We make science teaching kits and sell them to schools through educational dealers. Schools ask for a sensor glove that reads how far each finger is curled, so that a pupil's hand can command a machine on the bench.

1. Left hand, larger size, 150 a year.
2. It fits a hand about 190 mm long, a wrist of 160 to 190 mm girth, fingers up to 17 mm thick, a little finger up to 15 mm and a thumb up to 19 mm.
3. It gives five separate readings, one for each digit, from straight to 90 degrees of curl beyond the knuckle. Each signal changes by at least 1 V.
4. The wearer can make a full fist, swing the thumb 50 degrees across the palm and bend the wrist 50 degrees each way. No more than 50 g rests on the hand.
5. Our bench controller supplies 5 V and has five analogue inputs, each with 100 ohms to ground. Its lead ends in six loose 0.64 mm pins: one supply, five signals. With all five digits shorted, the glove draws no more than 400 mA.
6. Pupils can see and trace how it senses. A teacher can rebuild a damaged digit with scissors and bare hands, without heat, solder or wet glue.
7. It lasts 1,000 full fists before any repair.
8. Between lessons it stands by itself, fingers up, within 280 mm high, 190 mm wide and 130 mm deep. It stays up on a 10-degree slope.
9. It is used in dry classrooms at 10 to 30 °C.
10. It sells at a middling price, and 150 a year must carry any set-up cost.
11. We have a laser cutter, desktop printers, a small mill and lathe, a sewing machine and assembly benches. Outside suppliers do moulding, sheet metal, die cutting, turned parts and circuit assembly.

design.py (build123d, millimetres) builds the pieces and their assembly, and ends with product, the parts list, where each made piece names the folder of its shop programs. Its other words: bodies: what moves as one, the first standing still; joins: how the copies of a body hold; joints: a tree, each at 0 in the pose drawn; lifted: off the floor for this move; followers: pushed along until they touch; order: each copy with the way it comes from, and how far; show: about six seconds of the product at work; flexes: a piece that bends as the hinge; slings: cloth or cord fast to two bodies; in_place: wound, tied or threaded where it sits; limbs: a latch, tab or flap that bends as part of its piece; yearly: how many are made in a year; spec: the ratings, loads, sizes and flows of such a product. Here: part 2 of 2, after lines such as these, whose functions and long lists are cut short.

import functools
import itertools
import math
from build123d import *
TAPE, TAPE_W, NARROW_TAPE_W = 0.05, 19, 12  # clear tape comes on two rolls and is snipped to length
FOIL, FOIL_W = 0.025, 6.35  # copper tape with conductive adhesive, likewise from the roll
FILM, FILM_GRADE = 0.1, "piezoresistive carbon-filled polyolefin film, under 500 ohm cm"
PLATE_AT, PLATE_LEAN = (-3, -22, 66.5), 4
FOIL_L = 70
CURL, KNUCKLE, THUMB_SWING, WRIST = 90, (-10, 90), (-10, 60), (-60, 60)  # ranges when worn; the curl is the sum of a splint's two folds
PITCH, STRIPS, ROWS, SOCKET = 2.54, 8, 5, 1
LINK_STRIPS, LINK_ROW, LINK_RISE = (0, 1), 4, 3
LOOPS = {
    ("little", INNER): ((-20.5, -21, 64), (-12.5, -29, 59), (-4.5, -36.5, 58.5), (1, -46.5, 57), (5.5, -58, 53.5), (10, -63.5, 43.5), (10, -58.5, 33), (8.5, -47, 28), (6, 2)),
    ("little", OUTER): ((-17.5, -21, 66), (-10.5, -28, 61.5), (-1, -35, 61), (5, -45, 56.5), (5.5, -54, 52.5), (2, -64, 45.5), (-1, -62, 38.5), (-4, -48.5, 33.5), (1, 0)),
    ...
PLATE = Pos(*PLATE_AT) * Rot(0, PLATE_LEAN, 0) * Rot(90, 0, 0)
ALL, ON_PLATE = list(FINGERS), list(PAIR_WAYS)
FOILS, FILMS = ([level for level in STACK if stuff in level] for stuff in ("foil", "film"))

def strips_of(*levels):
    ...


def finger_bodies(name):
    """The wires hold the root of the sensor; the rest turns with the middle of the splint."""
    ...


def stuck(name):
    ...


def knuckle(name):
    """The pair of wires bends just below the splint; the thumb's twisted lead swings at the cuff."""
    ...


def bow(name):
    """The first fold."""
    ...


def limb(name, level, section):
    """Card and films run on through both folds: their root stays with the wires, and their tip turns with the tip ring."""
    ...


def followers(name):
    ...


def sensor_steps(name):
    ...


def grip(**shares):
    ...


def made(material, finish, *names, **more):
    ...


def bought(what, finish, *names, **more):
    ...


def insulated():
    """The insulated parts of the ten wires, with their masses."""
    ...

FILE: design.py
KRAFT = "#b3a184 card"  # the card's own colour
HOOK_UP = "solid hook-up wire 22 AWG, black PVC"  # only a solid core stands the splints up and plugs into the breadboard; it is a wearing part
# Clear tape is snipped 92 to 97 long for a base or cover, 33 and 36 for the wraps, and 68 to 89 for a ring
WIDE_ROLL, NARROW_ROLL = (f"clear adhesive tape {width} x {TAPE}, snipped from the roll" for width in (TAPE_W, NARROW_TAPE_W))
COPPER_ROLL = f"copper foil tape {FOIL_W} x {FOIL} with conductive adhesive, snipped {FOIL_L} long from the roll"
BREADBOARD = "solderless breadboard, 40 points at 2.54 mm, self-adhesive"
RING_TAPES = ["Base ring tape", "Tip ring tape", "Little base ring tape", "Little tip ring tape", "Thumb base ring tape", "Thumb tip ring tape"]
BOARD_COPIES = ["Breadboard-1", "Breadboard pad-1", *(f"Breadboard clip-{k + 1}" for k in range(STRIPS))]
PLUGGED = sorted({("Thumb tails-1" if name == "thumb" else "Finger tails-1", way[-1][0]) for (name, side), way in LOOPS.items()} | {("Link wire-1", strip) for strip in LINK_STRIPS})

# Electrics. The glove has no motor, cell or switch; the breadboard is its connector, and the controller stands on the bench.
#   Supply: 5 V from the controller's USB port, 250 mA if all five sensors were shorted, on strips 0 and 1, which the link wire joins.
#   Each sensor: common strip, wire, electrode, both films, electrode, wire, its own strip; by estimate 2000 ohms straight and 100 bent.
#   Signals: strip 2 thumb, 3 index, 4 middle, 5 ring, 6 little, each to an analogue input with 100 ohms to ground, 0.2 to 2.5 V; strip 7 is spare.
#   Each of these strips has free sockets for the six jumpers to the bench.
product = {
    "name": "Sensor glove",
    "yearly": 150,
    "pieces": {
        **made("card", KRAFT, "Cuff", "Back plate", "Little splint", "Long splint", "Index splint", "Thumb splint", flexible=True),
        **made("PLA", "black plastic", "Wrist form"),
        **bought(NARROW_ROLL, "clear", *strips_of("base tape"), "Tip wrap", *RING_TAPES, material="acetate", flexible=True),
        **bought(WIDE_ROLL, "clear", *strips_of("cover tape"), "Root wrap", material="acetate", flexible=True),
        **bought(COPPER_ROLL, "copper", *strips_of(*FOILS), material="copper", flexible=True),
        # Only the carbon-filled, piezoresistive grade will do; it is usually sold in LDPE, which the laser doesn't take
        **made("PP", "#1c2124 plastic", "Resistive film", flexible=True, grade=FILM_GRADE),
        **insulated(),  # ten wires in all, with the loops below
        **bought(HOOK_UP, "black plastic", "Link wire", flexible=True, grams=0.1),
        **bought(HOOK_UP, "copper", "Wire loop", material="copper"),
        **bought(BREADBOARD, "white plastic", "Breadboard", material="ABS"),
        **bought(BREADBOARD, "white plastic", "Breadboard pad", material="foam"),
        **bought(BREADBOARD, "nickel", "Breadboard clip", material="phosphor bronze", flexible=True),
        **bought("rubber band size 33, 89 x 3.2 x 1.1", "#d2ab86 rubber", "Left link band", "Right link band", material="rubber NR"),
        **bought("rubber band size 30, 51 x 3.2 x 1.1", "#d2ab86 rubber", "Closing band", material="rubber NR"),
    },
    "bodies": {"cuff": ["Cuff-1"], "hand": ["Back plate-1", "Finger runs-1"], **{body: members for name in ALL for body, members in finger_bodies(name).items()}},
    "joins": [
        ["Breadboard pad-1", "Cuff-1", "glue"],  # the pad is self-adhesive
        ["Closing band-1", "Cuff-1", "tie"],
        *([f"{side} link band-1", "Cuff-1", "tie"] for side in ("Left", "Right")),
        *([f"Breadboard clip-{strip + 1}", plugged, "clamp"] for plugged, strip in PLUGGED),
        *([a, b, "glue"] for name in ALL for a, b in stuck(name)),  # no glue is applied: the tapes are self-adhesive
        ["Finger runs-1", "Back plate-1", "linked"],  # each pair is laced through two holes
    ],
    "joints": [  # nothing drives them but the wearer; wrist and knuckles are solid wires, which bend any way and stay as bent
        {"name": "wrist", "type": "hinge", "on": "cuff", "moves": "hand", "at": PLATE_AT, "axis": tuple(-Plane(PLATE).x_dir), "range": WRIST, "flexes": "Finger tails-1",
         "lifted": True},  # it goes through its range on the wearer's arm, off the stand
        *(knuckle(name) for name in ALL),
        *(bow(name) for name in ALL),
    ],
    "slings": [[f"{side} link band-1", "cuff", "hand"] for side in ("Left", "Right")],  # hitched to the plate; they stretch and stop nothing
    "limbs": [limb(name, level, section) for name in ALL for level in ("splint", *FILMS) for section in ("root", "tip")],
    "followers": [follower for name in ALL for follower in followers(name)],
    "order": [
        *({"group": name, "steps": sensor_steps(name)} for name in ALL),
        {"put": ["Cuff-1"]},
        {"put": BOARD_COPIES, "from": [0, -1, 0], "travel": 20},
        {"put": ["Back plate-1"], "from": [0, 0, 1], "travel": 20},
        *({"put": [f"{side} link band-1"], "in_place": "tied"} for side in ("Left", "Right")),
        *({"put": [f"@{name}"], "in_place": "threaded"} for name in ALL),
        # The rest of the same wires, laced, dressed and plugged in
        *({"put": [wires], "in_place": "threaded"} for wires in ("Finger runs-1", "Finger tails-1", "Thumb tails-1")),
        {"put": ["Link wire-1"], "from": [0, -1, 0], "travel": 10},
        {"put": ["Closing band-1"], "in_place": "wound"},
        {"put": ["Wrist form-1"], "from": [0, 0, -1], "travel": 80},
    ],
    "show": [
        {"move": grip(little=1), "seconds": 0.5},
        {"move": grip(ring=1), "seconds": 0.5},
        {"move": grip(middle=1), "seconds": 0.5},
        {"move": grip(index=1), "seconds": 0.5},
        {"move": grip(thumb=1), "seconds": 0.7},
        {"move": grip(index=0, middle=0), "seconds": 0.8},
        {"move": grip(little=0, ring=0, thumb=0), "seconds": 0.8},
        {"move": {"wrist": -10}, "seconds": 0.4},
        {"move": {"wrist": 35}, "seconds": 0.7},
        {"move": {"wrist": 0, **grip(**dict.fromkeys(ALL, 1))}, "seconds": 1},
        {"move": grip(**dict.fromkeys(ALL, 0)), "seconds": 1},
    ],
    "spec": {"grams": 65, "volts": 5},
}
